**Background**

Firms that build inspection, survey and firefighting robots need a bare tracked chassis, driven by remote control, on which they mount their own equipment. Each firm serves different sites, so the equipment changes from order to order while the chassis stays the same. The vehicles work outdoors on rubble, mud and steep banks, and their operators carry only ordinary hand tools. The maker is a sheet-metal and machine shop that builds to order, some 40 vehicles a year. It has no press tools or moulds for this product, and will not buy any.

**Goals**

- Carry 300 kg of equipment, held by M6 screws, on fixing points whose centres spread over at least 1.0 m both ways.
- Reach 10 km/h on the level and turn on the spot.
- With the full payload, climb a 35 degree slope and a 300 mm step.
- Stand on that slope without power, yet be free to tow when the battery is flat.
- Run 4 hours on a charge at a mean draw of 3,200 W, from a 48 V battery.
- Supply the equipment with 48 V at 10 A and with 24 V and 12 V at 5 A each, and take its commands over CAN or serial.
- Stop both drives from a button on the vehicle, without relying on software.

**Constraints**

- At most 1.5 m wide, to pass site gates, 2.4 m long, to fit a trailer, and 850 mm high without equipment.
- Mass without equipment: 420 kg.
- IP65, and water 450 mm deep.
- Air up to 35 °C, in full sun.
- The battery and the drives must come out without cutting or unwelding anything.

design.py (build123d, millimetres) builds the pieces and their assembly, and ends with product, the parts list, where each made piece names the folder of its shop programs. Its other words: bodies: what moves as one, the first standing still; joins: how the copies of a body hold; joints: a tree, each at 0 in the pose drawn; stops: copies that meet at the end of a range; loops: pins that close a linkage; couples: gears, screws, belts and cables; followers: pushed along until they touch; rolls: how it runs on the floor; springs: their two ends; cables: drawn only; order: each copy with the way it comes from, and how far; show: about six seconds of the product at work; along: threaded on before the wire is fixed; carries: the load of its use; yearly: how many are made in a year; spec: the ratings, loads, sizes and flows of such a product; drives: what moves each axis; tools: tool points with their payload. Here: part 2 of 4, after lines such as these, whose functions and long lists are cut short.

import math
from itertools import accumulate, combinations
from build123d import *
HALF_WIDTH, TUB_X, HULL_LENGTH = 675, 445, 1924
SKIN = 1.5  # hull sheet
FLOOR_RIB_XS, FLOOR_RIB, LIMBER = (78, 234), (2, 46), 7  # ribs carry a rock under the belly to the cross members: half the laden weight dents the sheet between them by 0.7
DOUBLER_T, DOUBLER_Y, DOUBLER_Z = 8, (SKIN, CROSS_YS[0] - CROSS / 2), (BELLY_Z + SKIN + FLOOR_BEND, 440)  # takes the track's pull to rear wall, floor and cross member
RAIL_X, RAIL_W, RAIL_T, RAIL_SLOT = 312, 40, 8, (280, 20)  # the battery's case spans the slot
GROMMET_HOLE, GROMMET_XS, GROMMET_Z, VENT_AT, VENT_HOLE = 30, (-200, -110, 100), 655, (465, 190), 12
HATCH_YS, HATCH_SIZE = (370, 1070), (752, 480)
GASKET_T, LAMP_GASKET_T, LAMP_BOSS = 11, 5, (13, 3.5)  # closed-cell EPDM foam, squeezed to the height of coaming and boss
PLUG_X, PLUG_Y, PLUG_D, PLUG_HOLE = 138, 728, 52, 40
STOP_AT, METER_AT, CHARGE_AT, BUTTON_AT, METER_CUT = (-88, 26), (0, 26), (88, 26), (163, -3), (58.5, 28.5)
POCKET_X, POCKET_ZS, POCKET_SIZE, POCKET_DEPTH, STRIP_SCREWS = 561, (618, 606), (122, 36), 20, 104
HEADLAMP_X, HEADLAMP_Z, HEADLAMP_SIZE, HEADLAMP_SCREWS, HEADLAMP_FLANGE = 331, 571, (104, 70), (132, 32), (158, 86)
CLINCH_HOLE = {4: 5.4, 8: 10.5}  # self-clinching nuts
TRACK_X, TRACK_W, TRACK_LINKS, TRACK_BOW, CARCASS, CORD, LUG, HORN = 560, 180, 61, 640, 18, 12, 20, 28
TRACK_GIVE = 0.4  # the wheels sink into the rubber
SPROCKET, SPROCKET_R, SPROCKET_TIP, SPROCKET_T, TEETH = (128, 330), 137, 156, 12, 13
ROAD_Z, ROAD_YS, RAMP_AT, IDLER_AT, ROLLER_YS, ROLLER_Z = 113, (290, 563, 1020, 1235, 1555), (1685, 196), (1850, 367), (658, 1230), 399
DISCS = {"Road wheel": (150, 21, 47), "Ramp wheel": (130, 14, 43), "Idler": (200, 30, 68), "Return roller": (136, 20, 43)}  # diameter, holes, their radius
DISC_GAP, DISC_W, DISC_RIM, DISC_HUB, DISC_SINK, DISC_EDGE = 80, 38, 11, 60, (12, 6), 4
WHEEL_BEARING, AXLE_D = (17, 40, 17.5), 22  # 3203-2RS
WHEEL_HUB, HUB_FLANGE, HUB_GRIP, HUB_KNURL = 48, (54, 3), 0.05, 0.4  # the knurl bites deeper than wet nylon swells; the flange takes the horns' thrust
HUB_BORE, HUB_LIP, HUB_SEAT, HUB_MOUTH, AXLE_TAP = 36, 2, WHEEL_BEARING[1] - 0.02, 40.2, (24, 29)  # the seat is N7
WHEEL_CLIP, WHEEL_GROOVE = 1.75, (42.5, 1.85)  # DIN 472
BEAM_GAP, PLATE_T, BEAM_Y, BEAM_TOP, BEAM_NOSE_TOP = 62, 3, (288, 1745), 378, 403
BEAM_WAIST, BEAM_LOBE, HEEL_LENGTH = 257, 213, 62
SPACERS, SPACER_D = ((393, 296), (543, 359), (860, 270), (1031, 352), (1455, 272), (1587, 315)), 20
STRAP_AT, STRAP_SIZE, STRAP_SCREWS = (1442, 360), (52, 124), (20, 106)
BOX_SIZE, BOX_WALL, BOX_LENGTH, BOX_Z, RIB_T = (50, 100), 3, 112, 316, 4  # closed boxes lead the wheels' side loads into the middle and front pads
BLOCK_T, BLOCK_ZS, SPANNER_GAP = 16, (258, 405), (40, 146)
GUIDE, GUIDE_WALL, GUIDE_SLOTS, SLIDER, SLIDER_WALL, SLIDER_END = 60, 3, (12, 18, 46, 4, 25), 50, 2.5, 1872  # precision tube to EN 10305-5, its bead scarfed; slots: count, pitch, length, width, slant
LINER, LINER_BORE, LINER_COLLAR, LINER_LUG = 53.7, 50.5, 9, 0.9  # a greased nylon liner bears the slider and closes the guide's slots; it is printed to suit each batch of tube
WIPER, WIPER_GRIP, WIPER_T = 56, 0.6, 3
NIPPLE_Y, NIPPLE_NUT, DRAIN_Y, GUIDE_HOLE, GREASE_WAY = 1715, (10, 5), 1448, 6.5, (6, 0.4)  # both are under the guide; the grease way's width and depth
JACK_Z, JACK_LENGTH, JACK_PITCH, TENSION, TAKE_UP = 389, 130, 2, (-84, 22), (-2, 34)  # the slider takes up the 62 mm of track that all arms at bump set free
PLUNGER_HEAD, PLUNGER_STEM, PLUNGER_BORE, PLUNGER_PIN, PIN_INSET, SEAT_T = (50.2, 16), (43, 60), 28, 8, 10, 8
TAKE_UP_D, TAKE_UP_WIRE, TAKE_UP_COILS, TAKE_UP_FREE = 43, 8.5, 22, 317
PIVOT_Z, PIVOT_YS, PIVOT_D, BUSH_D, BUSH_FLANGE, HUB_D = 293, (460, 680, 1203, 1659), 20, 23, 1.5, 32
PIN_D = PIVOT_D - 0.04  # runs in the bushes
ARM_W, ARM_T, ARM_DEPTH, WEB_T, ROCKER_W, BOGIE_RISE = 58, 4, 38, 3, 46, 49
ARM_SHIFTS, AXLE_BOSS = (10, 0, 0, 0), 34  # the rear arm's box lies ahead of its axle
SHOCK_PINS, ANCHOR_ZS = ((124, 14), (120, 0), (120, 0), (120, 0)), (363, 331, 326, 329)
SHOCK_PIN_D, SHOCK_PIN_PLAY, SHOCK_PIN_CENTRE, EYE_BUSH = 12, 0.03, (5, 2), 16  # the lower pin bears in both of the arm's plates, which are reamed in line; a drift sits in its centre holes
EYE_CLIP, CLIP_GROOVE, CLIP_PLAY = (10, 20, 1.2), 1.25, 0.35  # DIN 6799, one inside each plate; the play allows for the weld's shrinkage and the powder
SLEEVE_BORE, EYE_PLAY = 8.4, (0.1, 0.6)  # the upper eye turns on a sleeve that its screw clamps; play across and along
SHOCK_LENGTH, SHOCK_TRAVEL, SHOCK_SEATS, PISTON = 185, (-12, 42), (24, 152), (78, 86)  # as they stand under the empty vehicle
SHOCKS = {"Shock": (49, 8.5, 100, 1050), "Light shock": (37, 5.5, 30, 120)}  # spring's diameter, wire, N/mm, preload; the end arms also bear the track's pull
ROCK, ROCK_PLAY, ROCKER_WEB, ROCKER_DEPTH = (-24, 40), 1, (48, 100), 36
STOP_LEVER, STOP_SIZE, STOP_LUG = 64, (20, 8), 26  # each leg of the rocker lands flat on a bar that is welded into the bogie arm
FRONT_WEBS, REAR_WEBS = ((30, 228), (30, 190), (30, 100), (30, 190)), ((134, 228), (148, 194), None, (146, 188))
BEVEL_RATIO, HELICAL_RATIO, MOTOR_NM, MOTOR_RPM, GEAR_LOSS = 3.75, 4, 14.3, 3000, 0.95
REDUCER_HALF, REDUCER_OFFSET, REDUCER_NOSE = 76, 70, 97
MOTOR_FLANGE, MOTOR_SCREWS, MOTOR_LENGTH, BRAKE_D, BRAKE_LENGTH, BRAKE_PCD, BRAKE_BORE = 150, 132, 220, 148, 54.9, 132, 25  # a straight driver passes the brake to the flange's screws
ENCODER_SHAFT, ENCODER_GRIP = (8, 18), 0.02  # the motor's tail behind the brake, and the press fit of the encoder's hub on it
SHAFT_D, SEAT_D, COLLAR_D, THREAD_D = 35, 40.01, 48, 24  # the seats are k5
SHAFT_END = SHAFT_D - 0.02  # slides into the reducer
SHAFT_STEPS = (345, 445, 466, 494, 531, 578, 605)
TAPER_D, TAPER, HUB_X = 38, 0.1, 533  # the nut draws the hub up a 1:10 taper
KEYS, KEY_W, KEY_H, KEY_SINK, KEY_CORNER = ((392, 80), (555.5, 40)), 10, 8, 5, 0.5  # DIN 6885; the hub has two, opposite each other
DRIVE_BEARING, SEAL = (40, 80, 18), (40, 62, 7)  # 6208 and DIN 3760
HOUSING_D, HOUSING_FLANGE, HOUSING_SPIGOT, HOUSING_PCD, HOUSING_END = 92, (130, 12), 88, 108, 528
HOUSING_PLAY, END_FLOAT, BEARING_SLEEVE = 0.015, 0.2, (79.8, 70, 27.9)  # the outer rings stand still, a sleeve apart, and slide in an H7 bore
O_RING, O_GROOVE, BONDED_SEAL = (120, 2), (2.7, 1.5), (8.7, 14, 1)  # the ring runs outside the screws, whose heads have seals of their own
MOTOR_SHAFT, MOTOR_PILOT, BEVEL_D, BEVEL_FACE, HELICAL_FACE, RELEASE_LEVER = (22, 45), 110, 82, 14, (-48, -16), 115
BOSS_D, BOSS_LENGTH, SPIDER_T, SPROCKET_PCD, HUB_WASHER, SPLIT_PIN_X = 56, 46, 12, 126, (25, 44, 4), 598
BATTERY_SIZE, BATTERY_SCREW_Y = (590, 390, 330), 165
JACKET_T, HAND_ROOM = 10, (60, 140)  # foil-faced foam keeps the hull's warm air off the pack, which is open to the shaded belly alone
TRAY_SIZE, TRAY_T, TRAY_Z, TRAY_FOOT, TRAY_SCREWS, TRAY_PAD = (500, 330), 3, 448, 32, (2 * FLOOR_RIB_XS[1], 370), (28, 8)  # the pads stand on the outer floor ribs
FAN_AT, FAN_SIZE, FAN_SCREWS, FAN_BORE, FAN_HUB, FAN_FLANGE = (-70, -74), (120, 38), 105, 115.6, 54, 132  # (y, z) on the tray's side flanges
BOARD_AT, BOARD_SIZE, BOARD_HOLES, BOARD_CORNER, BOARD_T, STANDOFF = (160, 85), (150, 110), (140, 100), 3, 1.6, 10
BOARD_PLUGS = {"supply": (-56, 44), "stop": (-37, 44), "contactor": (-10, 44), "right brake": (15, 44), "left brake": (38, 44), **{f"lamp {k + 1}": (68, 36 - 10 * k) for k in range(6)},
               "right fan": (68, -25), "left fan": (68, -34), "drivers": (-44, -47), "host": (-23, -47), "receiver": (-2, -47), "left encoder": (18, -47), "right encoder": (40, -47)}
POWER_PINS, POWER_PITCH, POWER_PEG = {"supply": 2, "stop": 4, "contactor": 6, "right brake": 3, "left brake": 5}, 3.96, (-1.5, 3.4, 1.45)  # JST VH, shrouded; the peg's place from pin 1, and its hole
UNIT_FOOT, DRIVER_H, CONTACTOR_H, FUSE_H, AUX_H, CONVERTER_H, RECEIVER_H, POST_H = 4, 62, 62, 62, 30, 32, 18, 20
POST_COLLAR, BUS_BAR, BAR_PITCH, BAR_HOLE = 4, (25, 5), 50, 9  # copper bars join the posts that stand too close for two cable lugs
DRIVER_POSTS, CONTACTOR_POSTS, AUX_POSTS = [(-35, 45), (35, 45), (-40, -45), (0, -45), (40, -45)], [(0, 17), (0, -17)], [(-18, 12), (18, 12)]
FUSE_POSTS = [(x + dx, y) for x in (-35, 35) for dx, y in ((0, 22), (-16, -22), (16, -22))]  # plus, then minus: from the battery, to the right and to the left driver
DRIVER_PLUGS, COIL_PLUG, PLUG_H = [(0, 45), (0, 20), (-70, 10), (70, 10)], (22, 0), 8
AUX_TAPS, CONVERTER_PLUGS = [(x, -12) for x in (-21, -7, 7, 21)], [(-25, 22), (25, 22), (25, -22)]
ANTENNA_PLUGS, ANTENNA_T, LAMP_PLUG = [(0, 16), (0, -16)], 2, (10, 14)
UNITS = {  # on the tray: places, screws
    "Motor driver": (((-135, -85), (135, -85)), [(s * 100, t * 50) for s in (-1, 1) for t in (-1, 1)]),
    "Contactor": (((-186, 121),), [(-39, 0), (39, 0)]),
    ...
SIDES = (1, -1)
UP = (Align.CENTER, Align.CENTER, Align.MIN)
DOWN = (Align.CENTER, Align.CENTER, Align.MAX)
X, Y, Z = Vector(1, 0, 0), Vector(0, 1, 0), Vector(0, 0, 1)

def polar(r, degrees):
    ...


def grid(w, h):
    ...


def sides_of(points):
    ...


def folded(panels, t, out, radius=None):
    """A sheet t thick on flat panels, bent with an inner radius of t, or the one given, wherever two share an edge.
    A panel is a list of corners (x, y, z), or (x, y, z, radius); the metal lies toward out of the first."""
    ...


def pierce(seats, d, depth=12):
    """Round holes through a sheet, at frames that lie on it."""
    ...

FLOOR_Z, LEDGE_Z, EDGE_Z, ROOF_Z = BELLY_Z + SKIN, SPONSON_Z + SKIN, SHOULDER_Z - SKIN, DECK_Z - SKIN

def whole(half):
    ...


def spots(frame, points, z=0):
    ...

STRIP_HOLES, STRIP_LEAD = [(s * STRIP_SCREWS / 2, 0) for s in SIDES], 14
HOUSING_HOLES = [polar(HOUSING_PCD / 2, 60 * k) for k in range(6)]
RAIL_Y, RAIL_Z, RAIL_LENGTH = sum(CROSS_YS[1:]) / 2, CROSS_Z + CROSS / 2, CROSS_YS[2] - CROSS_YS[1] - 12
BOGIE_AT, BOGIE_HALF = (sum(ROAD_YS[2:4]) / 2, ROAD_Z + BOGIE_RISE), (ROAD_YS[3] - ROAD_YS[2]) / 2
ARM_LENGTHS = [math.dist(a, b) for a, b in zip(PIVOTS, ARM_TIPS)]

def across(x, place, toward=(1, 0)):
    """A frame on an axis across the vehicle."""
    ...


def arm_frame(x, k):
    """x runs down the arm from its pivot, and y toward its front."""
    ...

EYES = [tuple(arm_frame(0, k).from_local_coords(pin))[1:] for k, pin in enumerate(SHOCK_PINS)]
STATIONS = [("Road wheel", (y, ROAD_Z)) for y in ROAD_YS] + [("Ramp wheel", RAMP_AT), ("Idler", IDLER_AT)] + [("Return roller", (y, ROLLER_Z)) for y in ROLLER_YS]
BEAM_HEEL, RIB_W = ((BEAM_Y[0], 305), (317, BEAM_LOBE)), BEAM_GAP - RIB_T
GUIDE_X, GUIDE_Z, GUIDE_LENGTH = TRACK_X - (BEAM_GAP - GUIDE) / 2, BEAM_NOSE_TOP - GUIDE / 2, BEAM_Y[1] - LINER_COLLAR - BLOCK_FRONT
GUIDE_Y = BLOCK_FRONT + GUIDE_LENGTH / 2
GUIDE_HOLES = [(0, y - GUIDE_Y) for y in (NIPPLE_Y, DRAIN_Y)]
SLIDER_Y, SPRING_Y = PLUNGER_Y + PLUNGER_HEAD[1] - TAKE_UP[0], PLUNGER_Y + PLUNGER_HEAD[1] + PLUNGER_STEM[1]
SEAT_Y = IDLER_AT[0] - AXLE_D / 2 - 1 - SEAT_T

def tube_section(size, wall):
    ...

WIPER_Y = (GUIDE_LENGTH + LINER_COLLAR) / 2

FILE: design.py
def make_guide_liner():
    """Its two lugs snap into the guide's front slots, where the slider then locks them."""
    (count, pitch, length, width, slant), (way, sink), corner = GUIDE_SLOTS, GREASE_WAY, 2 * SLIDER_WALL
    lug = width / 2 - 0.2
    with BuildPart() as liner:
        with BuildSketch(Plane.XZ):
            RectangleRounded(LINER, LINER, GUIDE_WALL + 1)
        extrude(amount=GUIDE_LENGTH / 2, both=True)
        chamfer(liner.edges().group_by(Axis.Y)[0], 0.5)
        with BuildSketch(Plane.XZ.offset(-GUIDE_LENGTH / 2)):
            RectangleRounded(GUIDE, GUIDE, 2 * GUIDE_WALL)
        extrude(amount=-LINER_COLLAR)
        for k in range(2):
            with BuildSketch(Plane((0, pitch * ((count - 1) / 2 - k), LINER / 2), x_dir=(*polar(1, slant + 90), 0), z_dir=(*polar(1, slant), 0))):
                Polygon((-lug, 0), (lug, 0), (lug, LINER_LUG), (lug / 2, LINER_LUG), align=None)  # a ramp behind, square in front
            extrude(amount=length / 2 - width, both=True)
        with BuildSketch(Plane.XZ):
            RectangleRounded(LINER_BORE, LINER_BORE, corner)
        extrude(amount=GUIDE_LENGTH, both=True, mode=Mode.SUBTRACT)
        chamfer(liner.faces().sort_by(Axis.Y)[-1].inner_wires()[0].edges(), 1)
        for y, side, wide in ((WIPER_Y, WIPER, WIPER_T), (GUIDE_HOLES[0][1], LINER_BORE + 2 * sink, way)):
            with BuildSketch(Plane.XZ.offset(-y)):
                RectangleRounded(side, side, corner)
            extrude(amount=wide / 2, both=True, mode=Mode.SUBTRACT)
        with Locations((0, (SLIDER_Y + NIPPLE_Y) / 2 - GUIDE_Y)):
            Box(way, NIPPLE_Y - SLIDER_Y, LINER_BORE + 2 * sink, mode=Mode.SUBTRACT)  # leads the grease to the slider's tail
        with Locations(GUIDE_HOLES):
            Cylinder(2, GUIDE, align=DOWN, mode=Mode.SUBTRACT)
    return liner.part


def make_wiper():
    with BuildPart() as wiper:
        with BuildSketch():
            RectangleRounded(WIPER, WIPER, 2 * SLIDER_WALL)
            RectangleRounded(SLIDER - WIPER_GRIP, SLIDER - WIPER_GRIP, 2 * SLIDER_WALL - WIPER_GRIP / 2, mode=Mode.SUBTRACT)
        extrude(amount=WIPER_T / 2, both=True)
    return wiper.part


def make_heel_plate():
    with BuildPart() as heel:
        with BuildSketch():
            RectangleRounded(BEAM_GAP, HEEL_LENGTH, 1)
            with GridLocations(0, HEEL_LENGTH / 2, 1, 2):
                Circle(9, mode=Mode.SUBTRACT)
        extrude(amount=-PLATE_T)
    return heel.part


def turned(profile):
    """A piece turned from a profile of (diameter, z) corners."""
    with BuildPart() as piece:
        with BuildSketch(Plane.XZ):
            Polygon(*[(d / 2, z) for d, z in profile], align=None)
        revolve(axis=Axis.Z)
    return piece.part


def sleeve_profile(outside, bore, length, c=0.5):
    a, b = -length / 2, length / 2
    return [(bore + 2 * c, a), (outside - 2 * c, a), (outside, a + c), (outside, b - c), (outside - 2 * c, b), (bore + 2 * c, b), (bore, b - c), (bore, a + c)]


def make_spacer():
    return turned(sleeve_profile(SPACER_D, 10.5, BEAM_GAP, 0.3))


def make_thrust_block():
    """Its origin is the tension screw's axis."""
    low, high = (z - JACK_Z for z in BLOCK_ZS)
    with BuildPart() as block:
        with BuildSketch():
            with Locations((0, (low + high) / 2)):
                RectangleRounded(RIB_W, high - low, 2)
            with Locations((0, BOX_Z - 10 - JACK_Z)):
                RectangleRounded(24, 56, 8, mode=Mode.SUBTRACT)
            Circle(8, mode=Mode.SUBTRACT)  # M16
        extrude(amount=BLOCK_T)
    return block.part


def make_strap():
    with BuildPart() as strap:
        with BuildSketch():
            RectangleRounded(*STRAP_SIZE, 4)
            with GridLocations(*STRAP_SCREWS, 2, 2):
                Circle(3.3, mode=Mode.SUBTRACT)
        extrude(amount=PLATE_T)
    return strap.part


# The slot in the slider for the plunger's pin: its rear end stops the spring; backward, the slider meets the plunger's head first.
SLOT_W, SLOT_LENGTH = PLUNGER_PIN + 1, TAKE_UP[1] - TAKE_UP[0] + PLUNGER_PIN + 2
SLOT_Y = SPRING_Y - PIN_INSET - TAKE_UP[1] - PLUNGER_PIN / 2 + SLOT_LENGTH / 2 - IDLER_AT[0]


def make_slider():
    with BuildPart() as slider:
        extrude(Plane.XZ.offset(IDLER_AT[0] - SLIDER_Y) * tube_section((SLIDER, SLIDER), SLIDER_WALL), amount=SLIDER_Y - SLIDER_END)
        with BuildSketch(Plane.YZ):
            with Locations((0, IDLER_AT[1] - GUIDE_Z)):
                Circle(AXLE_D / 2 + 0.1)
            with Locations((SLOT_Y, 0)):
                SlotOverall(SLOT_LENGTH, SLOT_W)
        extrude(amount=SLIDER, both=True, mode=Mode.SUBTRACT)
    return slider.part


def make_spring_seat():
    """It is cut to suit each batch of tube and welded in all round, and so closes the slider."""
    side = SLIDER - 2 * SLIDER_WALL - 0.2
    with BuildPart() as seat:
        with BuildSketch():
            RectangleRounded(side, side, SLIDER_WALL)
        extrude(amount=SEAT_T)
    return seat.part


def plunger_profile():
    """From the stem's end to the head's face."""
    (head, thick), (stem, length) = PLUNGER_HEAD, PLUNGER_STEM
    return [(stem - 2, thick + length), (stem, thick + length - 1), (stem, thick), (head, thick), (head, 1), (head - 2, 0)]


PLUNGER_PIN_Z, PLUNGER_PIN_SEAT = PLUNGER_HEAD[1] + PLUNGER_STEM[1] - PIN_INSET, PLUNGER_PIN - 0.03


def make_plunger():
    top = plunger_profile()[0][1]
    with BuildPart() as plunger:
        add(turned([(0, top), *plunger_profile(), (0, 0)]))
        with Locations((0, 0, top)):
            Hole(PLUNGER_BORE / 2, PLUNGER_STEM[1])
        with Locations((0, 0, PLUNGER_PIN_Z)):
            Cylinder(PLUNGER_PIN_SEAT / 2, PLUNGER_HEAD[0], rotation=(0, 90, 0), mode=Mode.SUBTRACT)
    return plunger.part


def make_tensioner_spring():
    return make_ring(TAKE_UP_D - 2 * TAKE_UP_WIRE, TAKE_UP_D, SEAT_Y - SPRING_Y)


# ---- arms
def on_stop(x, leg):
    """The middle of the bar that the rocker's front leg (1) or rear leg (-1) lands on."""
    toward = polar(1, math.degrees(math.atan2(-BOGIE_RISE, leg * BOGIE_HALF)) + ROCK[leg > 0])
    return across(x, BOGIE_AT, toward).location * Pos(STOP_LEVER, leg * (ROCKER_DEPTH + STOP_SIZE[1]) / 2) * Rot(90, 0, 0)


def arm_bores(k):
    """What is drilled and reamed in line through the welded arm: place and diameter."""
    return [(SHOCK_PINS[k], SHOCK_PIN_D)] + [((ARM_LENGTHS[k], 0), PIVOT_D)] * (k == 2)


def make_arm_plate(k):
    frame, length, shift = arm_frame(0, k), ARM_LENGTHS[k], ARM_SHIFTS[k]
    axles = [(length, 0)] * (k != 2) + [tuple(frame.to_local_coords(Vector(0, *RAMP_AT)))[:2]] * (k == 3)
    with BuildPart() as plate:
        with BuildSketch():
            SlotCenterPoint((length / 2, shift), (length, shift), ARM_DEPTH)
            Circle(HUB_D / 2 + 8)
            if shift:
                with Locations(axles[0]):
                    Circle(AXLE_BOSS / 2)
            for ramp in axles[1:]:
                SlotCenterPoint((ramp[0] / 2, ramp[1] / 2), ramp, ARM_DEPTH)
            for leg in SIDES * (k == 2):  # lugs for the stop bars
                tip = frame.to_local_coords(on_stop(0, leg).position)
                root = Vector(min(tip.X, length), 0)
                square = Z.cross(tip - root).normalized()
                Polygon(*[tuple(end + square * (width / 2))[:2] for end, width in ((root, -ARM_DEPTH), (tip, -STOP_LUG), (tip, STOP_LUG), (root, ARM_DEPTH))], align=None)
                with Locations(tuple(tip)[:2]):
                    Circle(STOP_LUG / 2)
            for place, d in [((0, 0), HUB_D + 0.2), *[(axle, AXLE_D + 0.2) for axle in axles], *arm_bores(k)]:
                with Locations(place):
                    Circle(d / 2, mode=Mode.SUBTRACT)
        extrude(amount=ARM_T / 2, both=True)
    return plate.part


def make_rear_arm_plate():
    return make_arm_plate(0)


def make_second_arm_plate():
    return make_arm_plate(1)


def make_bogie_arm_plate():
    return make_arm_plate(2)


def make_front_arm_plate():
    return make_arm_plate(3)


def make_bogie_stop():
    with BuildPart() as bar:
        with BuildSketch():
            RectangleRounded(STOP_SIZE[0], ARM_W - 2 * ARM_T, 1)
        extrude(amount=STOP_SIZE[1] / 2, both=True)
    return bar.part


def make_web(span, slots=0, hole=0, width=ARM_W - 2 * ARM_T):
    length = span[1] - span[0]
    with BuildPart() as web:
        with BuildSketch():
            RectangleRounded(length, width, 1)
            if slots:
                with GridLocations(17, 0, slots, 1):
                    SlotOverall(width - 4, 3.5, rotation=52, mode=Mode.SUBTRACT)
            if hole:
                Circle(hole / 2, mode=Mode.SUBTRACT)
        extrude(amount=WEB_T / 2, both=True)
    return web.part


def make_long_front_web():
    return make_web(FRONT_WEBS[0], slots=9)


def make_front_web():
    return make_web(FRONT_WEBS[1], slots=7)


def make_short_front_web():
    return make_web(FRONT_WEBS[2], slots=1)


def make_long_back_web():
    return make_web(REAR_WEBS[0])


def make_pierced_back_web():
    return make_web(REAR_WEBS[1], hole=18)


def make_short_back_web():
    return make_web(REAR_WEBS[3])


def make_rocker_web():
    return make_web(ROCKER_WEB, slots=2, width=ROCKER_W - 2 * ARM_T)


def make_rocker_plate():
    y, z = (a - b for a, b in zip(EYES[2], BOGIE_AT))
    reach, start = math.hypot(y, z), math.degrees(math.atan2(z, y))
    with BuildPart() as plate:
        with BuildSketch():
            for s in SIDES:
                SlotCenterPoint((s * BOGIE_HALF / 2, -BOGIE_RISE / 2), (s * BOGIE_HALF, -BOGIE_RISE), ROCKER_DEPTH)
            Circle(HUB_D / 2 + 6)
            sweep = CenterArc((0, 0), reach, start - ROCK[1], ROCK[1] - ROCK[0], mode=Mode.PRIVATE)
            SlotArc(sweep, EYE_CLIP[1] + 2 * ROCK_PLAY, mode=Mode.SUBTRACT)  # keeps clear of the shock's eye and its clips
            Circle(HUB_D / 2 + 0.1, mode=Mode.SUBTRACT)
            with Locations([(s * BOGIE_HALF, -BOGIE_RISE) for s in SIDES]):
                Circle(AXLE_D / 2 + 0.1, mode=Mode.SUBTRACT)
        extrude(amount=ARM_T / 2, both=True)
    return plate.part


def make_arm_hub():
    return turned(sleeve_profile(HUB_D, BUSH_D, ARM_W, 1))


def make_rocker_hub():
    return turned(sleeve_profile(HUB_D, BUSH_D, ROCKER_W, 1))


def make_pivot_pin():
    return turned(sleeve_profile(PIN_D, 12, BEAM_GAP))  # M12 from each end


def make_bogie_pin():
    return turned(sleeve_profile(PIN_D, 12, ARM_W))  # it bears in both of the arm's plates; M12 from each end


GROOVE_ENDS = [ARM_W / 2 - ARM_T - CLIP_PLAY - width for width in (CLIP_GROOVE, 0)]


def make_shock_pin():
    d, end, (inner, outer) = SHOCK_PIN_D - SHOCK_PIN_PLAY, ARM_W / 2, GROOVE_ENDS
    with BuildPart() as pin:
        add(turned([(0, end), (d - 1, end), (d, end - 0.5), (d, outer), (EYE_CLIP[0], outer), (EYE_CLIP[0], inner), (d, inner), (d, 0), (0, 0)]))
        with Locations((0, 0, end)):
            Hole(SHOCK_PIN_CENTRE[0] / 2, SHOCK_PIN_CENTRE[1])
        mirror(about=Plane.XY)
    return pin.part


def make_shock_sleeve():
    return turned(sleeve_profile(SHOCK_PIN_D, SLEEVE_BORE, BEAM_GAP, 0.3))


# ---- wheels
SEAT_Z = DISC_W - HUB_LIP - WHEEL_BEARING[2]
BEARING_AT = DISC_GAP / 2 + SEAT_Z
AXLE_END = BEARING_AT + WHEEL_BEARING[2] - 1.5  # short enough for an inner disc to come off beside the tub


def axle_profile():
    """Half of the axle, from its end to its middle."""
    seat = WHEEL_BEARING[0] - 0.02
    return [(seat - 1.6, AXLE_END), (seat, AXLE_END - 0.8), (seat, BEARING_AT), (AXLE_D - 1, BEARING_AT), (AXLE_D, BEARING_AT - 0.5)]


def make_axle():
    with BuildPart() as axle:
        add(turned([(0, AXLE_END), *axle_profile(), (AXLE_D, 0), (0, 0)]))
        with Locations((0, 0, AXLE_END)):
            Hole(5, AXLE_TAP[0])  # M10
            Hole(4.25, AXLE_TAP[1])
        mirror(about=Plane.XY)
    return axle.part


def hub_profiles():
    """Outside and inside, from the inner face: the mouth, the circlip's groove, the bearing's seat and the lip that it stops on."""
    (groove, width), lip, (flange, thick) = WHEEL_GROOVE, DISC_W - HUB_LIP, HUB_FLANGE
    outside = [(WHEEL_HUB - 2, 0), (WHEEL_HUB, 1), (WHEEL_HUB, DISC_W - thick), (flange, DISC_W - thick), (flange, DISC_W)]
    inside = [(HUB_MOUTH + 2, 0), (HUB_MOUTH, 1), (HUB_MOUTH, SEAT_Z - width), (groove, SEAT_Z - width), (groove, SEAT_Z), (HUB_MOUTH, SEAT_Z), (HUB_SEAT, SEAT_Z + 1), (HUB_SEAT, lip),
              (HUB_BORE, lip), (HUB_BORE, DISC_W)]
    return outside, inside


def make_wheel_hub():
    outside, inside = hub_profiles()
    return turned(outside + inside[::-1])


def disc_bore():
    """From the outer face, where the hub goes in."""
    (flange, thick), bore = HUB_FLANGE, WHEEL_HUB - HUB_GRIP
    return [(flange + 0.4, DISC_W), (flange + 0.4, DISC_W - thick), (bore + 2, DISC_W - thick), (bore, DISC_W - thick - 1), (bore, 0)]


def make_disc(kind):
    d, hole, circle = DISCS[kind]
    with BuildPart() as disc:
        add(turned([(d, 0), (d, DISC_W), *disc_bore()]))
        fillet(disc.edges().filter_by(GeomType.CIRCLE).group_by(SortBy.RADIUS)[-1], DISC_EDGE)
        for z, sink in ((0, DISC_SINK[0]), (DISC_W, -DISC_SINK[1])):
            with BuildSketch(Plane.XY.offset(z)):
                Circle(d / 2 - DISC_RIM)
                Circle(DISC_HUB / 2, mode=Mode.SUBTRACT)
            extrude(amount=sink, mode=Mode.SUBTRACT)
        with PolarLocations(circle, 6, 30):
            Hole(hole / 2)
    return disc.part


def make_road_wheel():
    return make_disc("Road wheel")


def make_ramp_wheel():
    return make_disc("Ramp wheel")


def make_idler():
    return make_disc("Idler")


def make_return_roller():
    return make_disc("Return roller")


# ---- track
def track_runs():
    """Each wheel that the track bends round: centre, radius, and the directions of the track's normal where it arrives and leaves."""
    wheels = [(SPROCKET, SPROCKET_R - TRACK_GIVE)] + [(STATIONS[k][1], DISCS[STATIONS[k][0]][0] / 2 - TRACK_GIVE) for k in (6, 5, 4, 0)]
    leaves = [math.degrees(math.atan2(b[1] - a[1], b[0] - a[0]) + math.acos((ra - rb) / math.dist(a, b))) for (a, ra), (b, rb) in sides_of(wheels)[:-1]]
    (a, ra), (b, rb) = wheels[-1], wheels[0]
    span, near, far, way = math.dist(a, b), TRACK_BOW - ra, TRACK_BOW - rb, math.atan2(a[1] - b[1], a[0] - b[0])
    leaves.append(math.degrees(way - math.acos((span ** 2 + near ** 2 - far ** 2) / (2 * span * near))))
    arrives = [math.degrees(way + math.acos((span ** 2 + far ** 2 - near ** 2) / (2 * span * far))) + 180] + leaves[:-1]
    return [(Vector(0, *c), r, leave + (arrive - leave) % 360, leave) for (c, r), arrive, leave in zip(wheels, arrives, leaves)]


def track_line(out):
    """The loop at a distance from the track's inner face; the slack run behind the last wheel is bowed."""
    runs = track_runs()
    arcs = [[c + Vector(0, *polar(r + out, a)) for a in (arrive, (arrive + leave) / 2, leave)] for c, r, arrive, leave in runs]
    edges = [edge for a, b in sides_of(arcs) for edge in (Edge.make_three_point_arc(*a), Edge.make_line(a[2], b[0]))]
    return edges[:-1] + [Edge.make_tangent_arc(arcs[-1][2], Vector(0, *polar(1, runs[-1][3] - 90)), arcs[0][0])]


def track_frames(shift):
    """A frame on the inner face at each link: x across, y along, z outward. Shift 0 is a window, 0.5 an iron core."""
    edges, (_, r, arrive, _) = track_line(CORD), track_runs()[0]
    ends = list(accumulate(edge.length for edge in edges))
    first, frames = math.radians(arrive % (360 / TEETH)) * (r + CORD), []
    for link in range(TRACK_LINKS):
        s = (first + (link + shift) * ends[-1] / TRACK_LINKS) % ends[-1]
        edge, end = next(pair for pair in zip(edges, ends) if pair[1] >= s)
        u = 1 - (end - s) / edge.length
        frames.append(Plane(edge @ u, x_dir=X, z_dir=X.cross(edge % u)).offset(-CORD).location)
    return frames


def make_track():
    lug = [(15, -15), (41, -15), (66, -34), (89.5, -34), (89.5, -4), (73, -4), (57, 7), (57, 28), (31, 28), (31, 16), (15, 16)]
    with BuildPart() as link:
        with BuildSketch(Plane.XY.offset(CARCASS - 8)):
            Polygon(*lug, align=None)
        extrude(amount=LUG + 8 + TRACK_GIVE, taper=12)
        with BuildSketch(Plane.XY.offset(4)), Locations((24, 0)):
            Rectangle(24, 30)
        with BuildSketch(Plane.XY.offset(-HORN)), Locations((20, 0)):
            Rectangle(12, 12)
        loft()  # guide horn
        mirror(about=Plane.YZ)
        with Locations((0, 0, CARCASS)):
            Box(46, 24, 12)  # rubber over the core
    with BuildPart() as window:
        with BuildSketch(Plane.YZ):
            Polygon((-30, -5), (30, -5), (15, CARCASS + 1), (-15, CARCASS + 1), align=None)
        extrude(amount=11, both=True)
    with BuildPart() as track:
        extrude(Face(Wire(track_line(CARCASS)), [Wire(track_line(0))]), amount=TRACK_W / 2, both=True)
        with Locations(track_frames(0.5)):
            add(link.part)
        with Locations(track_frames(0)):
            add(window.part, mode=Mode.SUBTRACT)
        split(bisect_by=Plane.XY, keep=Keep.TOP)  # the lugs that bear on the ground are pressed flat
    return track.part


# ---- track drive
def make_sprocket():
    half, flank = 180 / TEETH, math.degrees(23 / SPROCKET_R)
    with BuildPart() as sprocket:
        with BuildSketch() as plate:
            with BuildLine():
                for k in range(TEETH):
                    a = 2 * half * k
                    tip = [polar(SPROCKET_TIP - 2.5, a - 2), polar(SPROCKET_TIP, a), polar(SPROCKET_TIP - 2.5, a + 2)]
                    ThreePointArc(*tip)
                    for s, top in ((-1, tip[0]), (1, tip[2])):
                        root = polar(SPROCKET_R, a + s * flank)
                        TangentArc(root, top, tangent=polar(1, a + s * flank - s * 90))
                    CenterArc((0, 0), SPROCKET_R, a + flank, 2 * (half - flank))
            make_face()
            for inner, outer, span, corner in ((82, 116, 19, 5), (42, 62, 15, 4)):
                with BuildSketch(mode=Mode.PRIVATE) as window:
                    Circle(outer)
                    Circle(inner, mode=Mode.SUBTRACT)
                    Polygon((0, 0), polar(2 * outer, -span), polar(2 * outer, span), align=None, mode=Mode.INTERSECT)
                    fillet(window.vertices().filter_by(lambda v: abs(v.Y) > 1), corner)
                with PolarLocations(0, 6, 30):
                    add(window.sketch, mode=Mode.SUBTRACT)
            Circle(BOSS_D / 2 + 0.15, mode=Mode.SUBTRACT)
            with PolarLocations(SPROCKET_PCD / 2, 3, 60):
                Circle(6.5, mode=Mode.SUBTRACT)
        extrude(amount=SPROCKET_T / 2, both=True)
    return sprocket.part


def make_hub_spider():
    with BuildPart() as spider:
        with BuildSketch():
            Circle(BOSS_D / 2 + 12)
            with PolarLocations(SPROCKET_PCD / 4, 3, 60):
                SlotCenterToCenter(SPROCKET_PCD / 2, 30)
            Circle(BOSS_D / 2 + 0.1, mode=Mode.SUBTRACT)
            with PolarLocations(SPROCKET_PCD / 2, 3, 60):
                Circle(6, mode=Mode.SUBTRACT)  # M12
        extrude(amount=SPIDER_T / 2, both=True)
    return spider.part


KEYWAY_TOP = SHAFT_D / 2 + KEY_H - KEY_SINK + 0.3


def taper_at(x):
    return TAPER_D - TAPER * (x - SHAFT_STEPS[4])


def boss_bore():
    """From the wide end."""
    half, wide, narrow = BOSS_LENGTH / 2, taper_at(HUB_X + 0.5), taper_at(HUB_X + BOSS_LENGTH)
    return [(wide + 1, -half), (wide, 0.5 - half), (narrow, half)]


def make_hub_boss():
    with BuildPart() as boss:
        add(turned(sleeve_profile(BOSS_D, 0, BOSS_LENGTH)[1:5] + boss_bore()[::-1]))
        Box(2 * KEYWAY_TOP, KEY_W, BOSS_LENGTH, mode=Mode.SUBTRACT)
    return boss.part


def shaft_profile():
    a, b, c, d, e, f, g = (x - SHAFT_STEPS[0] for x in SHAFT_STEPS)
    end = SHAFT_END
    return [(end - 2, a), (end, a + 1), (end, b), (SEAT_D - 2, b), (SEAT_D, b + 1), (SEAT_D, c), (COLLAR_D, c), (COLLAR_D, d), (SEAT_D, d), (SEAT_D, e - 3),
            (TAPER_D, e), (taper_at(SHAFT_STEPS[5]), f), (THREAD_D - 3, f), (THREAD_D - 3, f + 4), (THREAD_D, f + 4), (THREAD_D, g - 1.5), (THREAD_D - 3, g)]


def make_drive_shaft():
    with BuildPart() as shaft:
        add(turned([(0, 0), *shaft_profile(), (0, SHAFT_STEPS[-1] - SHAFT_STEPS[0])]))
        for way, keys in zip(SIDES, (KEYS, KEYS[1:])):
            with BuildSketch(Plane((way * (SHAFT_D / 2 - KEY_SINK), 0, 0), x_dir=Z, z_dir=way * X)):
                for x, length in keys:
                    with Locations((x - SHAFT_STEPS[0], 0)):
                        SlotOverall(length, KEY_W)
            extrude(amount=KEY_H, mode=Mode.SUBTRACT)
        fillet(shaft.faces().filter_by(Plane.YZ).edges(), KEY_CORNER)  # the keyways' floors
        with Locations((0, 0, SPLIT_PIN_X - SHAFT_STEPS[0])):
            Cylinder(2.5, THREAD_D, rotation=(0, 90, 0), mode=Mode.SUBTRACT)
    return shaft.part


CLIP_X, SEAL_X = SHAFT_STEPS[2] - DRIVE_BEARING[2] - 2.5, HOUSING_END - SEAL[2] - 1


def housing_profiles():
    """Outside and inside, from the spigot's end; z = 0 is the tub's outer face."""
    low, top, clip, shoulder = -SKIN - DOUBLER_T + 0.5, HOUSING_END - TUB_X, CLIP_X - TUB_X, SHAFT_STEPS[3] + DRIVE_BEARING[2] + END_FLOAT - TUB_X
    (flange, thick), seat = HOUSING_FLANGE, DRIVE_BEARING[1] + HOUSING_PLAY
    outside = [(HOUSING_SPIGOT - 1.6, low), (HOUSING_SPIGOT, low + 0.8), (HOUSING_SPIGOT, 0), (flange, 0), (flange, thick - 1), (flange - 2, thick), (HOUSING_D, thick), (HOUSING_D, top - 6), (HOUSING_D - 12, top)]
    inside = [(seat + 1.6, low), (seat, low + 0.8), (seat, clip - 0.15), (83.5, clip - 0.15), (83.5, clip + 2.5), (seat, clip + 2.5), (seat, shoulder), (seat - 9, shoulder), (seat - 9, shoulder + 3),
              (SEAL[1], shoulder + 3), (SEAL[1], top - 0.8), (SEAL[1] + 1.6, top)]  # groove to DIN 472
    return outside, inside


def make_bearing_housing():
    outside, inside = housing_profiles()
    with BuildPart() as housing:
        add(turned(outside + inside[::-1]))
        with BuildSketch():
            Circle((sum(O_RING) + O_GROOVE[0]) / 2)
            Circle((sum(O_RING) - O_GROOVE[0]) / 2, mode=Mode.SUBTRACT)
        extrude(amount=O_GROOVE[1], mode=Mode.SUBTRACT)
        add(pierce(spots(Plane.XY, HOUSING_HOLES, HOUSING_FLANGE[1] / 2), 8.5, HOUSING_FLANGE[1]), mode=Mode.SUBTRACT)
    return housing.part


def make_bearing_sleeve():
    outside, bore, length = BEARING_SLEEVE
    return turned([(bore, -length / 2), *sleeve_profile(outside, bore, length)[1:5], (bore, length / 2)])


def keyed_bore(d, key, top, length):
    with BuildPart() as bore:
        Cylinder(d / 2, length)
        Box(top, key, length, align=(Align.MIN, Align.CENTER, Align.CENTER))
    return bore.part


# The reducer lies with its output along z, its input along x. A bevel pair turns the layshaft, which drives the output's helical wheel.
REDUCER_INPUT = Plane((REDUCER_NOSE, REDUCER_OFFSET, 0), x_dir=Y, z_dir=X)
HELICAL_PINION = 2 * REDUCER_OFFSET / (1 + HELICAL_RATIO)
BEVEL_CONE = [(d, d / BEVEL_RATIO) for d in (BEVEL_D - 2 * BEVEL_FACE, BEVEL_D)]  # wheel's and pinion's diameter at the teeth's two ends

def make_reducer_case():
    with BuildPart() as case:
        with BuildSketch() as side:
            Polygon((0, -63), (72, -63), (72, 120), (-30, 120), (-63, 40), (-63, 0), align=None)
            fillet(side.vertices().filter_by(lambda v: v.X and v.Y), 18)
        extrude(amount=REDUCER_HALF - 22, both=True)
        Cylinder(63, 2 * REDUCER_HALF)
        Cylinder(DRIVE_BEARING[1] / 2 - 0.03, 2 * REDUCER_HALF + 8)  # pilots
        with BuildSketch(REDUCER_INPUT):
            RectangleRounded(MOTOR_FLANGE, MOTOR_FLANGE, 10)
        extrude(amount=-14)
        with Locations(REDUCER_INPUT):
            Cylinder(50, 45, align=DOWN)
            Hole(MOTOR_PILOT / 2 + 0.02, 5)
            Hole(16, REDUCER_NOSE)
        with Locations(REDUCER_INPUT.offset(-31)):
            Cylinder(20.05, 42, mode=Mode.SUBTRACT)
        with Locations(REDUCER_INPUT):
            with GridLocations(MOTOR_SCREWS, MOTOR_SCREWS, 2, 2):
                Hole(4, 14)
        with BuildSketch(Plane.XY.offset(HELICAL_FACE[0] - 0.2)):
            Circle(HELICAL_RATIO * HELICAL_PINION / 2 + 2)
            with Locations((0, REDUCER_OFFSET)):
                Circle(BEVEL_D / 2 + 2)
        extrude(amount=HELICAL_FACE[1] - HELICAL_FACE[0] + 0.4, mode=Mode.SUBTRACT)
        with Locations((0, REDUCER_OFFSET)):
            Cylinder(BEVEL_D / 2 + 2, 44, mode=Mode.SUBTRACT)
            Cylinder(10.05, 104, mode=Mode.SUBTRACT)
        Hole(25.05)
        add(pierce([spot for s in SIDES for spot in spots(Plane.XY, HOUSING_HOLES, s * REDUCER_HALF)], 8, 36), mode=Mode.SUBTRACT)
    return case.part


def make_reducer_output():
    with BuildPart() as output:
        Cylinder(25, 2 * REDUCER_HALF + 4)
        with Locations((0, 0, HELICAL_FACE[0])):
            Cylinder(HELICAL_RATIO * HELICAL_PINION / 2, HELICAL_FACE[1] - HELICAL_FACE[0], align=UP)
        add(keyed_bore(SHAFT_D, KEY_W, KEYWAY_TOP, 200), mode=Mode.SUBTRACT)
    return output.part


def make_reducer_layshaft():
    (low, high), pinion, cone = HELICAL_FACE, HELICAL_PINION - 0.4, [(wheel, small / 2 + 0.2) for wheel, small in BEVEL_CONE]
    return turned([(0, -51.8), (20, -51.8), (20, low), (pinion, low), (pinion, high), (20, high), (20, cone[0][1]), *cone, (BEVEL_D, 21.8), (20, 21.8), (20, 51.8), (0, 51.8)])


def make_reducer_input():
    cone = [(small, wheel / 2 - REDUCER_NOSE) for wheel, small in BEVEL_CONE[::-1]]
    with BuildPart() as pinion:
        add(turned([(0, -6), (30, -6), (30, -10.2), (40, -10.2), (40, -51.8), (cone[0][0], -51.8), *cone, (0, cone[1][1])]))
        add(keyed_bore(MOTOR_SHAFT[0], 6, 13.8, 2 * MOTOR_SHAFT[1] + 4), mode=Mode.SUBTRACT)
    return pinion.part


BRAKE_HOLES = [polar(BRAKE_PCD / 2, a) for a in (60, 180, 300)]
ENCODER_HOLES = [(0, s * 30) for s in SIDES]
TERMINAL_BOX, BRAKE_PLUG, ENCODER_PLUG = (Plane((x, 0, z), x_dir=Z, z_dir=X).location for x, z in ((96, 150), (BRAKE_D / 2 - 1, 45), (23, 16)))
MOTOR_GLANDS, HALL_PLUGS = [(20 * k, 0) for k in (-1, 0, 1)], [(-18, s * 25) for s in SIDES]


def make_motor_stator():
    """The flange's face is z = 0 and x points up."""
    with BuildPart() as motor:
        add(turned([(0, -4), (MOTOR_PILOT, -4), (MOTOR_PILOT, 0), (128, 0), (128, MOTOR_LENGTH - 18), (BRAKE_D, MOTOR_LENGTH - 18), (BRAKE_D, MOTOR_LENGTH), (0, MOTOR_LENGTH)]))
        with BuildSketch():
            RectangleRounded(MOTOR_FLANGE, MOTOR_FLANGE, 10)
            with GridLocations(MOTOR_SCREWS, MOTOR_SCREWS, 2, 2):
                Circle(4.5, mode=Mode.SUBTRACT)
        extrude(amount=12)
        with Locations((0, 0, 20)), PolarLocations(66, 20):
            Box(10, 4, MOTOR_LENGTH - 46, align=UP)  # fins
        with Locations((78, 0, 150)):
            Box(36, 70, 60)  # terminal box
        with Locations(TERMINAL_BOX), Locations(MOTOR_GLANDS):
            Cylinder(8.5, PLUG_H, align=UP)
        add(socket(spots(TERMINAL_BOX, HALL_PLUGS)))
        with Locations((0, 0, MOTOR_LENGTH / 2)):
            Cylinder(36, MOTOR_LENGTH - 60, mode=Mode.SUBTRACT)
        Hole(BRAKE_BORE / 2 + 0.05)
        add(pierce(spots(Plane.XY, BRAKE_HOLES, MOTOR_LENGTH), 6, 28), mode=Mode.SUBTRACT)
    return motor.part


def make_motor_rotor():
    (d, reach), (stub, length) = MOTOR_SHAFT, ENCODER_SHAFT
    tail = MOTOR_LENGTH + BRAKE_LENGTH
    with BuildPart() as rotor:
        add(turned([(0, -reach), (d - 1, -reach), (d, 0.5 - reach), (d, -3), (BRAKE_BORE, -3), (BRAKE_BORE, 30.2), (71, 30.2), (71, MOTOR_LENGTH - 30.2),
                    (BRAKE_BORE, MOTOR_LENGTH - 30.2), (BRAKE_BORE, tail - 30), (stub, tail - 30), (stub, tail + length - 0.5), (stub - 1, tail + length), (0, tail + length)]))
        with Locations((d / 2 - 0.5, 0, -reach / 2 - 3)):
            Box(6, 6, 30)  # keys, as sold
        with Locations((BRAKE_BORE / 2 - 0.5, 0, MOTOR_LENGTH + 13)):
            Box(7, 8, 22)
    return rotor.part


def make_brake_body():
    lever = RELEASE_LEVER - BRAKE_D / 2 + 4
    with BuildPart() as brake:
        add(turned([(44, 10.2), (BRAKE_D, 10.2), (BRAKE_D, BRAKE_LENGTH - 1.5), (BRAKE_D - 3, BRAKE_LENGTH), (36, BRAKE_LENGTH), (36, 32), (44, 32)]))
        with Locations(BRAKE_HOLES):
            Cylinder(5.5, 11, align=UP)
            Hole(3.2)
        add(pierce(spots(Plane.XY, ENCODER_HOLES, BRAKE_LENGTH), 4, 24), mode=Mode.SUBTRACT)
        add(socket([BRAKE_PLUG]))
        with Locations(Plane((BRAKE_D / 2 - 4, 0, 24), x_dir=Z, z_dir=X)):
            Box(20, 40, 14, align=UP)
            add(turned([(0, 0), (10, 0), (10, lever - 18), (18, lever - 14), (18, lever - 3), (12, lever), (0, lever)]))
    return brake.part


def make_brake_disc():
    with BuildPart() as disc:
        add(turned([(0, 0.1), (115, 0.1), (115, 10.1), (42, 10.1), (42, 25), (0, 25)]))
        add(keyed_bore(BRAKE_BORE, 8, BRAKE_BORE / 2 + 3.3, 70), mode=Mode.SUBTRACT)
    return disc.part


def make_encoder_body():
    with BuildPart() as encoder:
        with BuildSketch():
            SlotOverall(72, 16, rotation=90)
            with Locations(ENCODER_HOLES):
                Circle(2.25, mode=Mode.SUBTRACT)
        extrude(amount=2)
        Cylinder(24, 28, align=UP)
        fillet(encoder.edges().group_by(Axis.Z)[-1], 2)
        add(socket([ENCODER_PLUG]))
        Hole(7.05)  # right through, so that the ram bears on the hub
        with Locations((0, 0, 10)):
            Cylinder(18.5, 1.4, mode=Mode.SUBTRACT)
    return encoder.part


def make_encoder_disc():
    bore, end = ENCODER_SHAFT[0] - ENCODER_GRIP, ENCODER_SHAFT[1]
    return turned([(bore, 1.5), (bore + 1, 1), (14, 1), (14, 9.5), (36, 9.5), (36, 10.5), (14, 10.5), (14, end), (bore, end)])


# ---- shock absorber: z runs from the upper eye to the lower, x along their pins
def shock_eye(z, width):
    with BuildPart() as eye, Locations(Plane((0, 0, z), z_dir=X)):
        Cylinder(11, 22)
        Cylinder(EYE_BUSH / 2, width - EYE_PLAY[1])
        Hole((SHOCK_PIN_D + EYE_PLAY[0]) / 2)
    return eye.part


def make_shock_body(kind):
    seat, d, (top, bottom) = SHOCK_SEATS[0], SHOCKS[kind][0], (PISTON[0] - SHOCK_TRAVEL[1], PISTON[1] - SHOCK_TRAVEL[0])
    with BuildPart() as body:
        add(turned([(0, 8), (16, 8), (24, 15), (24, seat - 6), (d, seat - 4), (d, seat), (24, seat), (24, bottom + 7), (10.1, bottom + 7), (10.1, bottom), (18, bottom), (18, top), (0, top)]))
        add(shock_eye(0, BEAM_GAP))
    return body.part


def make_shock_rod(kind):
    seat, d = SHOCK_SEATS[1], SHOCKS[kind][0]
    with BuildPart() as rod:
        add(turned([(0, PISTON[0]), (17.9, PISTON[0]), (17.9, PISTON[1]), (10, PISTON[1]), (10, seat), (d, seat), (d, seat + 3), (14, seat + 7), (14, SHOCK_LENGTH - 8), (0, SHOCK_LENGTH - 8)]))
        add(shock_eye(SHOCK_LENGTH, 2 * GROOVE_ENDS[0]))
    return rod.part


def make_shock_spring(kind):
    d, wire, *_ = SHOCKS[kind]
    return make_ring(d - 2 * wire, d, SHOCK_SEATS[1] - SHOCK_SEATS[0])


# ---- electrics
BATTERY_Z, TRAY = RAIL_Z + RAIL_T, Pos(0, HATCH_YS[0], TRAY_Z)
BATTERY_HOLES, BATTERY_ROW, BOOT = grid(2 * RAIL_X, 2 * BATTERY_SCREW_Y), -160, (36, 50, 34)
BATTERY_FOOT, SERVICE_PLUG, HANDLES, RIB_TOP = 4, (80, 44, 22), [(s * 200, 40) for s in SIDES], FLOOR_Z + FLOOR_RIB[1]
HOIST_EYES, HOIST_EYE = [(s * 265, 0) for s in SIDES], (10, 40, 38)  # in line with the pack's middle, so that it hangs straight
UNIT_SEATS = [(x + u, y + v) for places, screws in UNITS.values() for x, y in places for u, v in screws]
BOARD_SEATS = [(BOARD_AT[0] + x, BOARD_AT[1] + y) for x, y in grid(*BOARD_HOLES)]


def make_battery():
    w, length, h = BATTERY_SIZE
    with BuildPart() as pack:
        with BuildSketch():
            RectangleRounded(2 * RAIL_X + 26, length, 8)
            with Locations(BATTERY_HOLES):
                Circle(4.5, mode=Mode.SUBTRACT)
        extrude(amount=BATTERY_FOOT)
        with BuildSketch():
            RectangleRounded(w, length, 6)
        extrude(amount=h)
        with Locations([(x, BATTERY_ROW, h) for x in GROMMET_XS]):
            Box(*BOOT, align=UP)  # the shrouded plus and minus terminals, and the sockets for charger and power button
        with Locations((0, BATTERY_ROW, h)):
            Box(*SERVICE_PLUG, align=UP)  # service plug, which holds the main fuse
            Box(70, 10, 40, align=UP)
        with Locations([(*place, h) for place in HANDLES]):
            Box(14, 130, 28, align=UP)  # handles
            Box(14, 110, 20, align=UP, mode=Mode.SUBTRACT)
        with Locations([(*place, h) for place in HOIST_EYES]):
            Box(*HOIST_EYE, align=UP)
        with Locations([(*place, h + 21) for place in HOIST_EYES]):
            Cylinder(11, 2 * HOIST_EYE[0], rotation=(0, 90, 0), mode=Mode.SUBTRACT)
    return pack.part


def make_jacket_lid():
    w, length, _ = BATTERY_SIZE
    with BuildPart() as lid:
        with BuildSketch():
            RectangleRounded(w + 2 * JACKET_T, length + 2 * JACKET_T, 3)
            for x, (wide, long, _) in [*((x, BOOT) for x in GROMMET_XS), (0, SERVICE_PLUG)]:
                with Locations((x, BATTERY_ROW - long / 2)):
                    RectangleRounded(wide + 6, 2 * long + 6, 5, mode=Mode.SUBTRACT)  # open to the rear, where the leads leave
            with Locations(HANDLES):
                RectangleRounded(*HAND_ROOM, 10, mode=Mode.SUBTRACT)
            with Locations(HOIST_EYES):
                RectangleRounded(HOIST_EYE[0] + 10, HOIST_EYE[1] + 10, 5, mode=Mode.SUBTRACT)
        extrude(amount=JACKET_T)
    return lid.part


def make_jacket_panel(length):
    with BuildPart() as panel:
        with BuildSketch():
            Rectangle(length, BATTERY_SIZE[2] - BATTERY_FOOT, align=(Align.CENTER, Align.MAX))
        extrude(amount=JACKET_T)
    return panel.part


def make_jacket_end():
    return make_jacket_panel(BATTERY_SIZE[0] + 2 * JACKET_T)


def make_jacket_side():
    return make_jacket_panel(BATTERY_SIZE[1])


def make_bus_bar():
    wide, thick = BUS_BAR
    with BuildPart() as bar:
        Box(wide, BAR_PITCH + wide, thick)
        with GridLocations(0, BAR_PITCH, 1, 2):
            Hole(BAR_HOLE / 2)
    return bar.part


def on_fan(side):
    """The fan's outlet face, on the inside of the tray's flange; z points inward and the leads forward."""
    return Plane((side * (TRAY_SIZE[0] / 2 - TRAY_T), *FAN_AT), x_dir=-side * Z, z_dir=-side * X).location


FAN_SEATS = [spot * Rot(180, 0, 0) for side in SIDES for spot in spots(on_fan(side), grid(FAN_SCREWS, FAN_SCREWS), -TRAY_T)]


def make_electronics_tray():
    """The fans draw air in through the front leg, along under the drivers, and blow it over the motors onto the hull."""
    (x, y), drop = (size / 2 - TRAY_T for size in TRAY_SIZE), RIB_TOP + TRAY_PAD[1] - TRAY_Z
    leg, toe, low, (rear, front) = x - TRAY_T, y + TRAY_T + TRAY_FOOT, FAN_AT[1] - FAN_FLANGE / 2, (FAN_AT[0] - s * FAN_FLANGE / 2 for s in SIDES)
    legs = [whole([(leg, s * y, -TRAY_T), (leg, s * y, drop)]) for s in SIDES]
    feet = [whole([(leg, s * y, drop), (leg, s * toe, drop, 6)]) for s in SIDES]
    flanges = [[(s * x, rear, -TRAY_T), (s * x, front, -TRAY_T), (s * x, front, low, 8), (s * x, rear, low, 8)] for s in SIDES]
    with BuildPart() as tray:
        add(folded([whole([(x, -y, -TRAY_T), (x, y, -TRAY_T)]), *legs, *feet, *flanges], TRAY_T, Z))
        with BuildSketch(Plane.XZ.offset(-y)), Locations([(s * 110, drop / 2) for s in SIDES]):
            RectangleRounded(170, 80, 20)
        extrude(amount=-TRAY_T, mode=Mode.SUBTRACT)
        add(pierce([on_fan(side) for side in SIDES], FAN_BORE, 2 * TRAY_T), mode=Mode.SUBTRACT)
        add(pierce(FAN_SEATS, 6, 2 * TRAY_T), mode=Mode.SUBTRACT)
        add(pierce(spots(Plane.XY, grid(*TRAY_SCREWS), drop), 7), mode=Mode.SUBTRACT)
        add(pierce(spots(Plane.XY, UNIT_SEATS), CLINCH_HOLE[4]), mode=Mode.SUBTRACT)
        add(pierce(spots(Plane.XY, BOARD_SEATS), 4.2), mode=Mode.SUBTRACT)
    return tray.part


def make_fan_frame():
    side, depth = FAN_SIZE
    with BuildPart() as frame:
        with BuildSketch(Plane.XY, Plane.XY.offset(depth - 5)):
            RectangleRounded(side, side, 6)
            with GridLocations(FAN_SCREWS, FAN_SCREWS, 2, 2):
                Circle(2.15, mode=Mode.SUBTRACT)
        extrude(amount=5)
        Cylinder(side / 2 - 0.2, depth, align=UP)
        Hole(FAN_BORE / 2)
        with BuildSketch():
            Circle(FAN_HUB / 2)
            with PolarLocations(0, 2, 0, 180):
                Rectangle(FAN_BORE + 1, 4.6)  # struts
        extrude(amount=4.5)
    return frame.part


def make_fan_rotor():
    """Its blades are flat."""
    with BuildPart() as rotor, Locations((0, 0, FAN_SIZE[1] / 2 + 2.2)):
        Cylinder(FAN_HUB / 2, FAN_SIZE[1] - 5.4)
        with PolarLocations(38, 5):
            Box(32, 40, 1.5, rotation=(40, 0, 0))
    return rotor.part


def make_main_board():
    with BuildPart() as board:
        with BuildSketch():
            RectangleRounded(*BOARD_SIZE, BOARD_CORNER)
            with GridLocations(*BOARD_HOLES, 2, 2):
                Circle(1.6, mode=Mode.SUBTRACT)
            for name, pins in POWER_PINS.items():
                with Locations(BOARD_PLUGS[name]), Locations((POWER_PEG[0] - (pins - 1) * POWER_PITCH / 2, POWER_PEG[1])):
                    Circle(POWER_PEG[2] / 2, mode=Mode.SUBTRACT)
        extrude(amount=BOARD_T)
    return board.part


def socket(places):
    """Sockets for latched plugs, each with the rib that keys it."""
    with BuildPart() as sockets, Locations(places):
        Box(12, 10, PLUG_H, align=UP)
        with Locations((0, 5)):
            Box(4, 3, PLUG_H, align=UP)
    return sockets.part


def make_unit(name, foot, size, posts=(), plugs=(), fins=0):
    """A boxed unit on a foot with screw holes, with its posts and its sockets on top."""
    with BuildPart() as unit:
        with BuildSketch():
            RectangleRounded(*foot, 4)
            with Locations(UNITS[name][1]):
                Circle(2.25, mode=Mode.SUBTRACT)
        extrude(amount=UNIT_FOOT)
        with BuildSketch():
            RectangleRounded(*size[:2], 5)
        extrude(amount=size[2])
        if fins:
            with Locations((0, 0, size[2])), GridLocations(7, 0, fins, 1):
                Box(4, size[1], 12, mode=Mode.SUBTRACT)
        for x, y in posts:
            with Locations((x, y, size[2])):
                Cylinder(8, POST_COLLAR, align=UP)
                Cylinder(4, POST_H, align=UP)
        if plugs:
            add(socket([(x, y, size[2]) for x, y in plugs]))
    return unit.part


def make_motor_driver():
    return make_unit("Motor driver", (214, 136), (184, 136, DRIVER_H), DRIVER_POSTS, DRIVER_PLUGS)


def make_contactor():
    return make_unit("Contactor", (90, 64), (64, 64, CONTACTOR_H), CONTACTOR_POSTS, [COIL_PLUG])


def make_fuse_holder():
    return make_unit("Fuse holder", (160, 76), (132, 76, FUSE_H), FUSE_POSTS)


def make_blade_fuse_block():
    return make_unit("Blade fuse block", (82, 46), (58, 46, AUX_H), AUX_POSTS, AUX_TAPS)


def make_converter(name):
    return make_unit(name, (96, 68), (72, 68, CONVERTER_H), plugs=CONVERTER_PLUGS, fins=5)


def make_radio_receiver():
    return make_unit("Radio receiver", (32, 76), (32, 50, RECEIVER_H), plugs=[(0, 0), *ANTENNA_PLUGS])


def make_antenna():
    """It lies in a deck plug's hollow, since the steel hull lets no radio through."""
    return turned([(0, 0), (30, 0), (30, -ANTENNA_T), (6, -ANTENNA_T), (6, -6), (0, -6)])


def make_strip_lamp():
    with BuildPart() as lamp:
        with BuildSketch():
            RectangleRounded(POCKET_SIZE[0] - 6, POCKET_SIZE[1] - 6, 4)
        extrude(amount=8)
        with BuildSketch():
            RectangleRounded(STRIP_SCREWS - 9, POCKET_SIZE[1] - 6, 4)
        extrude(amount=16)
        add(pierce(spots(Plane.XY, STRIP_HOLES), 4.5, 16), mode=Mode.SUBTRACT)
        add(make_strip_lens(), mode=Mode.SUBTRACT)
        Cylinder(STRIP_LEAD / 2 + 2.5, 1.5, align=UP, mode=Mode.SUBTRACT)  # over the grommet
        with Locations((0, 0, 1.5)):
            Cylinder(LAMP_PLUG[0] / 2, LAMP_PLUG[1], align=DOWN)  # the lead's plug comes out through the grommet with it
        with Locations((0, 0, 10)), GridLocations(23, 0, 4, 1):
            Cylinder(10, 6, align=UP, mode=Mode.SUBTRACT)
    return lamp.part


def make_strip_lens():
    with BuildPart() as lens:
        with Locations((0, 0, 9)):
            Box(69, 8, 2, align=UP)
            with GridLocations(23, 0, 4, 1):
                add(turned([(0, 0), (20, 0), (20, 8), (17, 8), (9, 4), (6, 4), (4, 6.5), (0, 7)]))
    return lens.part


def make_headlamp():
    """z = 0 bears on the inside of the nose."""
    (w, h), (boss, gap) = HEADLAMP_SIZE, LAMP_BOSS
    with BuildPart() as lamp:
        with BuildSketch(Plane.XY.offset(-gap)):
            RectangleRounded(*HEADLAMP_FLANGE, 12)
        extrude(amount=-11)
        with GridLocations(*HEADLAMP_SCREWS, 2, 2):
            Cylinder(boss / 2, gap, align=DOWN)
            Cylinder(4, 12, align=DOWN, mode=Mode.SUBTRACT)  # M8, blind
        with BuildSketch(Plane.XY.offset(SKIN)):
            RectangleRounded(w - 1, h - 1, 3)
        extrude(amount=-45)
        with Locations((0, 0, -45)), GridLocations(11, 0, 8, 1):
            Box(5, h, 28, mode=Mode.SUBTRACT)  # fins
        with Locations((0, 0, -45)):
            Cylinder(LAMP_PLUG[0] / 2, 2 * LAMP_PLUG[1])
        add(make_headlamp_lens(), mode=Mode.SUBTRACT)
        with Locations((0, 0, SKIN)), GridLocations(30, 26, 3, 2):
            Cone(4, 11.5, 9, align=DOWN, mode=Mode.SUBTRACT)
    return lamp.part


def make_headlamp_lens():
    """Six emitters and the eight bezel screws."""
    with BuildPart() as lens:
        with Locations((0, 0, -12)):
            Box(98, 64, 2, align=UP)
            with GridLocations(30, 26, 3, 2):
                Cylinder(3.5, 7, align=UP)
            with GridLocations(30.5, 58, 4, 2):
                Cylinder(2.8, 12.6 + SKIN, align=UP)
    return lens.part


def make_panel_body(head, depth):
    """A device with an M22 barrel, under a head of (diameter, z) corners."""
    return turned([(0, -depth), (19, -depth), (19, -14), (22, -14), (22, 0), *head])


def make_capped_socket(pins):
    with BuildPart() as socket:
        add(make_panel_body([(30, 0), (30, 4), (28, 6), (0, 6.5)], 26))
        with Locations((0, 0, -26)), PolarLocations(5.5, pins):
            Cylinder(1.2, 4, align=DOWN)  # the contacts' solder cups
        with Locations((0, 0, 6.5)):
            Box(18, 2, 4, mode=Mode.SUBTRACT)  # the cap's coin slot
    return socket.part


def make_panel_antenna():
    """It looks back at the operator, and no load covers it."""
    return make_panel_body([(28, 0), (28, 4), (24, 7), (0, 8)], 22)


def make_charge_socket():
    with BuildPart() as socket:
        add(make_panel_body([(36, 0), (36, 4), (31, 4), (31, 16), (28, 18), (0, 18)], 34))
        with Locations((13, -19, 9)):
            Torus(14, 1.2)  # the cap's tether
    return socket.part


def make_power_button():
    return make_panel_body([(25, 0), (25, 1.4), (23.4, 2.2), (17.4, 2.2), (17.4, 1), (17, 1), (17, 2.5), (0, 2.5)], 36)


def make_stop_body():
    return make_panel_body([(29.5, 0), (29.5, 10), (27.5, 11), (0, 11)], 46)


def make_stop_head():
    with BuildPart() as head:
        add(turned([(0, 11), (18, 11), (18, 20), (40, 20), (40, 34), (0, 34)]))
        fillet(head.edges().group_by(Axis.Z)[-1], 8)
    return head.part


def make_panel_nut():
    return make_nut(22, 27, 4)


def make_battery_meter():
    with BuildPart() as meter:
        with BuildSketch():
            RectangleRounded(METER_CUT[0] + 3, METER_CUT[1] + 5, 2)
        extrude(amount=2.5)
        Box(METER_CUT[0] - 0.6, METER_CUT[1] - 0.6, 20, align=DOWN)
        with Locations((0, 0, 2.5)):
            Box(46, 20, 1, mode=Mode.SUBTRACT)
        for s in SIDES:
            with BuildSketch(Plane.XZ):
                Polygon(*[(s * (METER_CUT[0] / 2 + x), -SKIN - z) for x, z in ((-1, 0), (0.5, 0), (-1, 7))], align=None)  # barbs
            extrude(amount=4, both=True)
    return meter.part


def make_deck_plug():
    r = PLUG_HOLE
    return turned([(0, 4), (PLUG_D - 10, 3.6), (PLUG_D, 2), (PLUG_D, 0), (r, 0), (r, -SKIN), (r + 1.5, -SKIN), (r - 2, -7), (r - 6, -7), (r - 6, 1), (0, 1)])


# ---- standard parts
def shank(d, length):
    return turned([(0, 0), (d, 0), (d, 0.6 - length), (d - 1.2, -length), (0, -length)])


def hexagon(flats, height):
    with BuildPart() as head:
        with BuildSketch():
            RegularPolygon(flats / 2, 6, major_radius=False)
        extrude(amount=height)
        Cone(0.475 * flats + 1.73 * height, 0.475 * flats, height, align=UP, mode=Mode.INTERSECT)
    return head.part


def make_socket_screw(d, length, head, key):
    with BuildPart() as screw:
        add([turned([(0, 0), *head, (0, head[-1][1])]), shank(d, length)])
        with BuildSketch(Plane.XY.offset(head[-1][1])):
            RegularPolygon(key / 2, 6, major_radius=False)
        extrude(amount=-0.45 * d, mode=Mode.SUBTRACT)
    return screw.part


CAP_HEADS = {3: (5.5, 2.5), 4: (7, 3), 6: (10, 5), 8: (13, 6), 10: (16, 8)}  # ISO 4762: head, key


def make_cap_screw(d, length):
    head, key = CAP_HEADS[d]
    return make_socket_screw(d, length, [(head, 0), (head, 0.9 * d), (0.9 * head, d)], key)
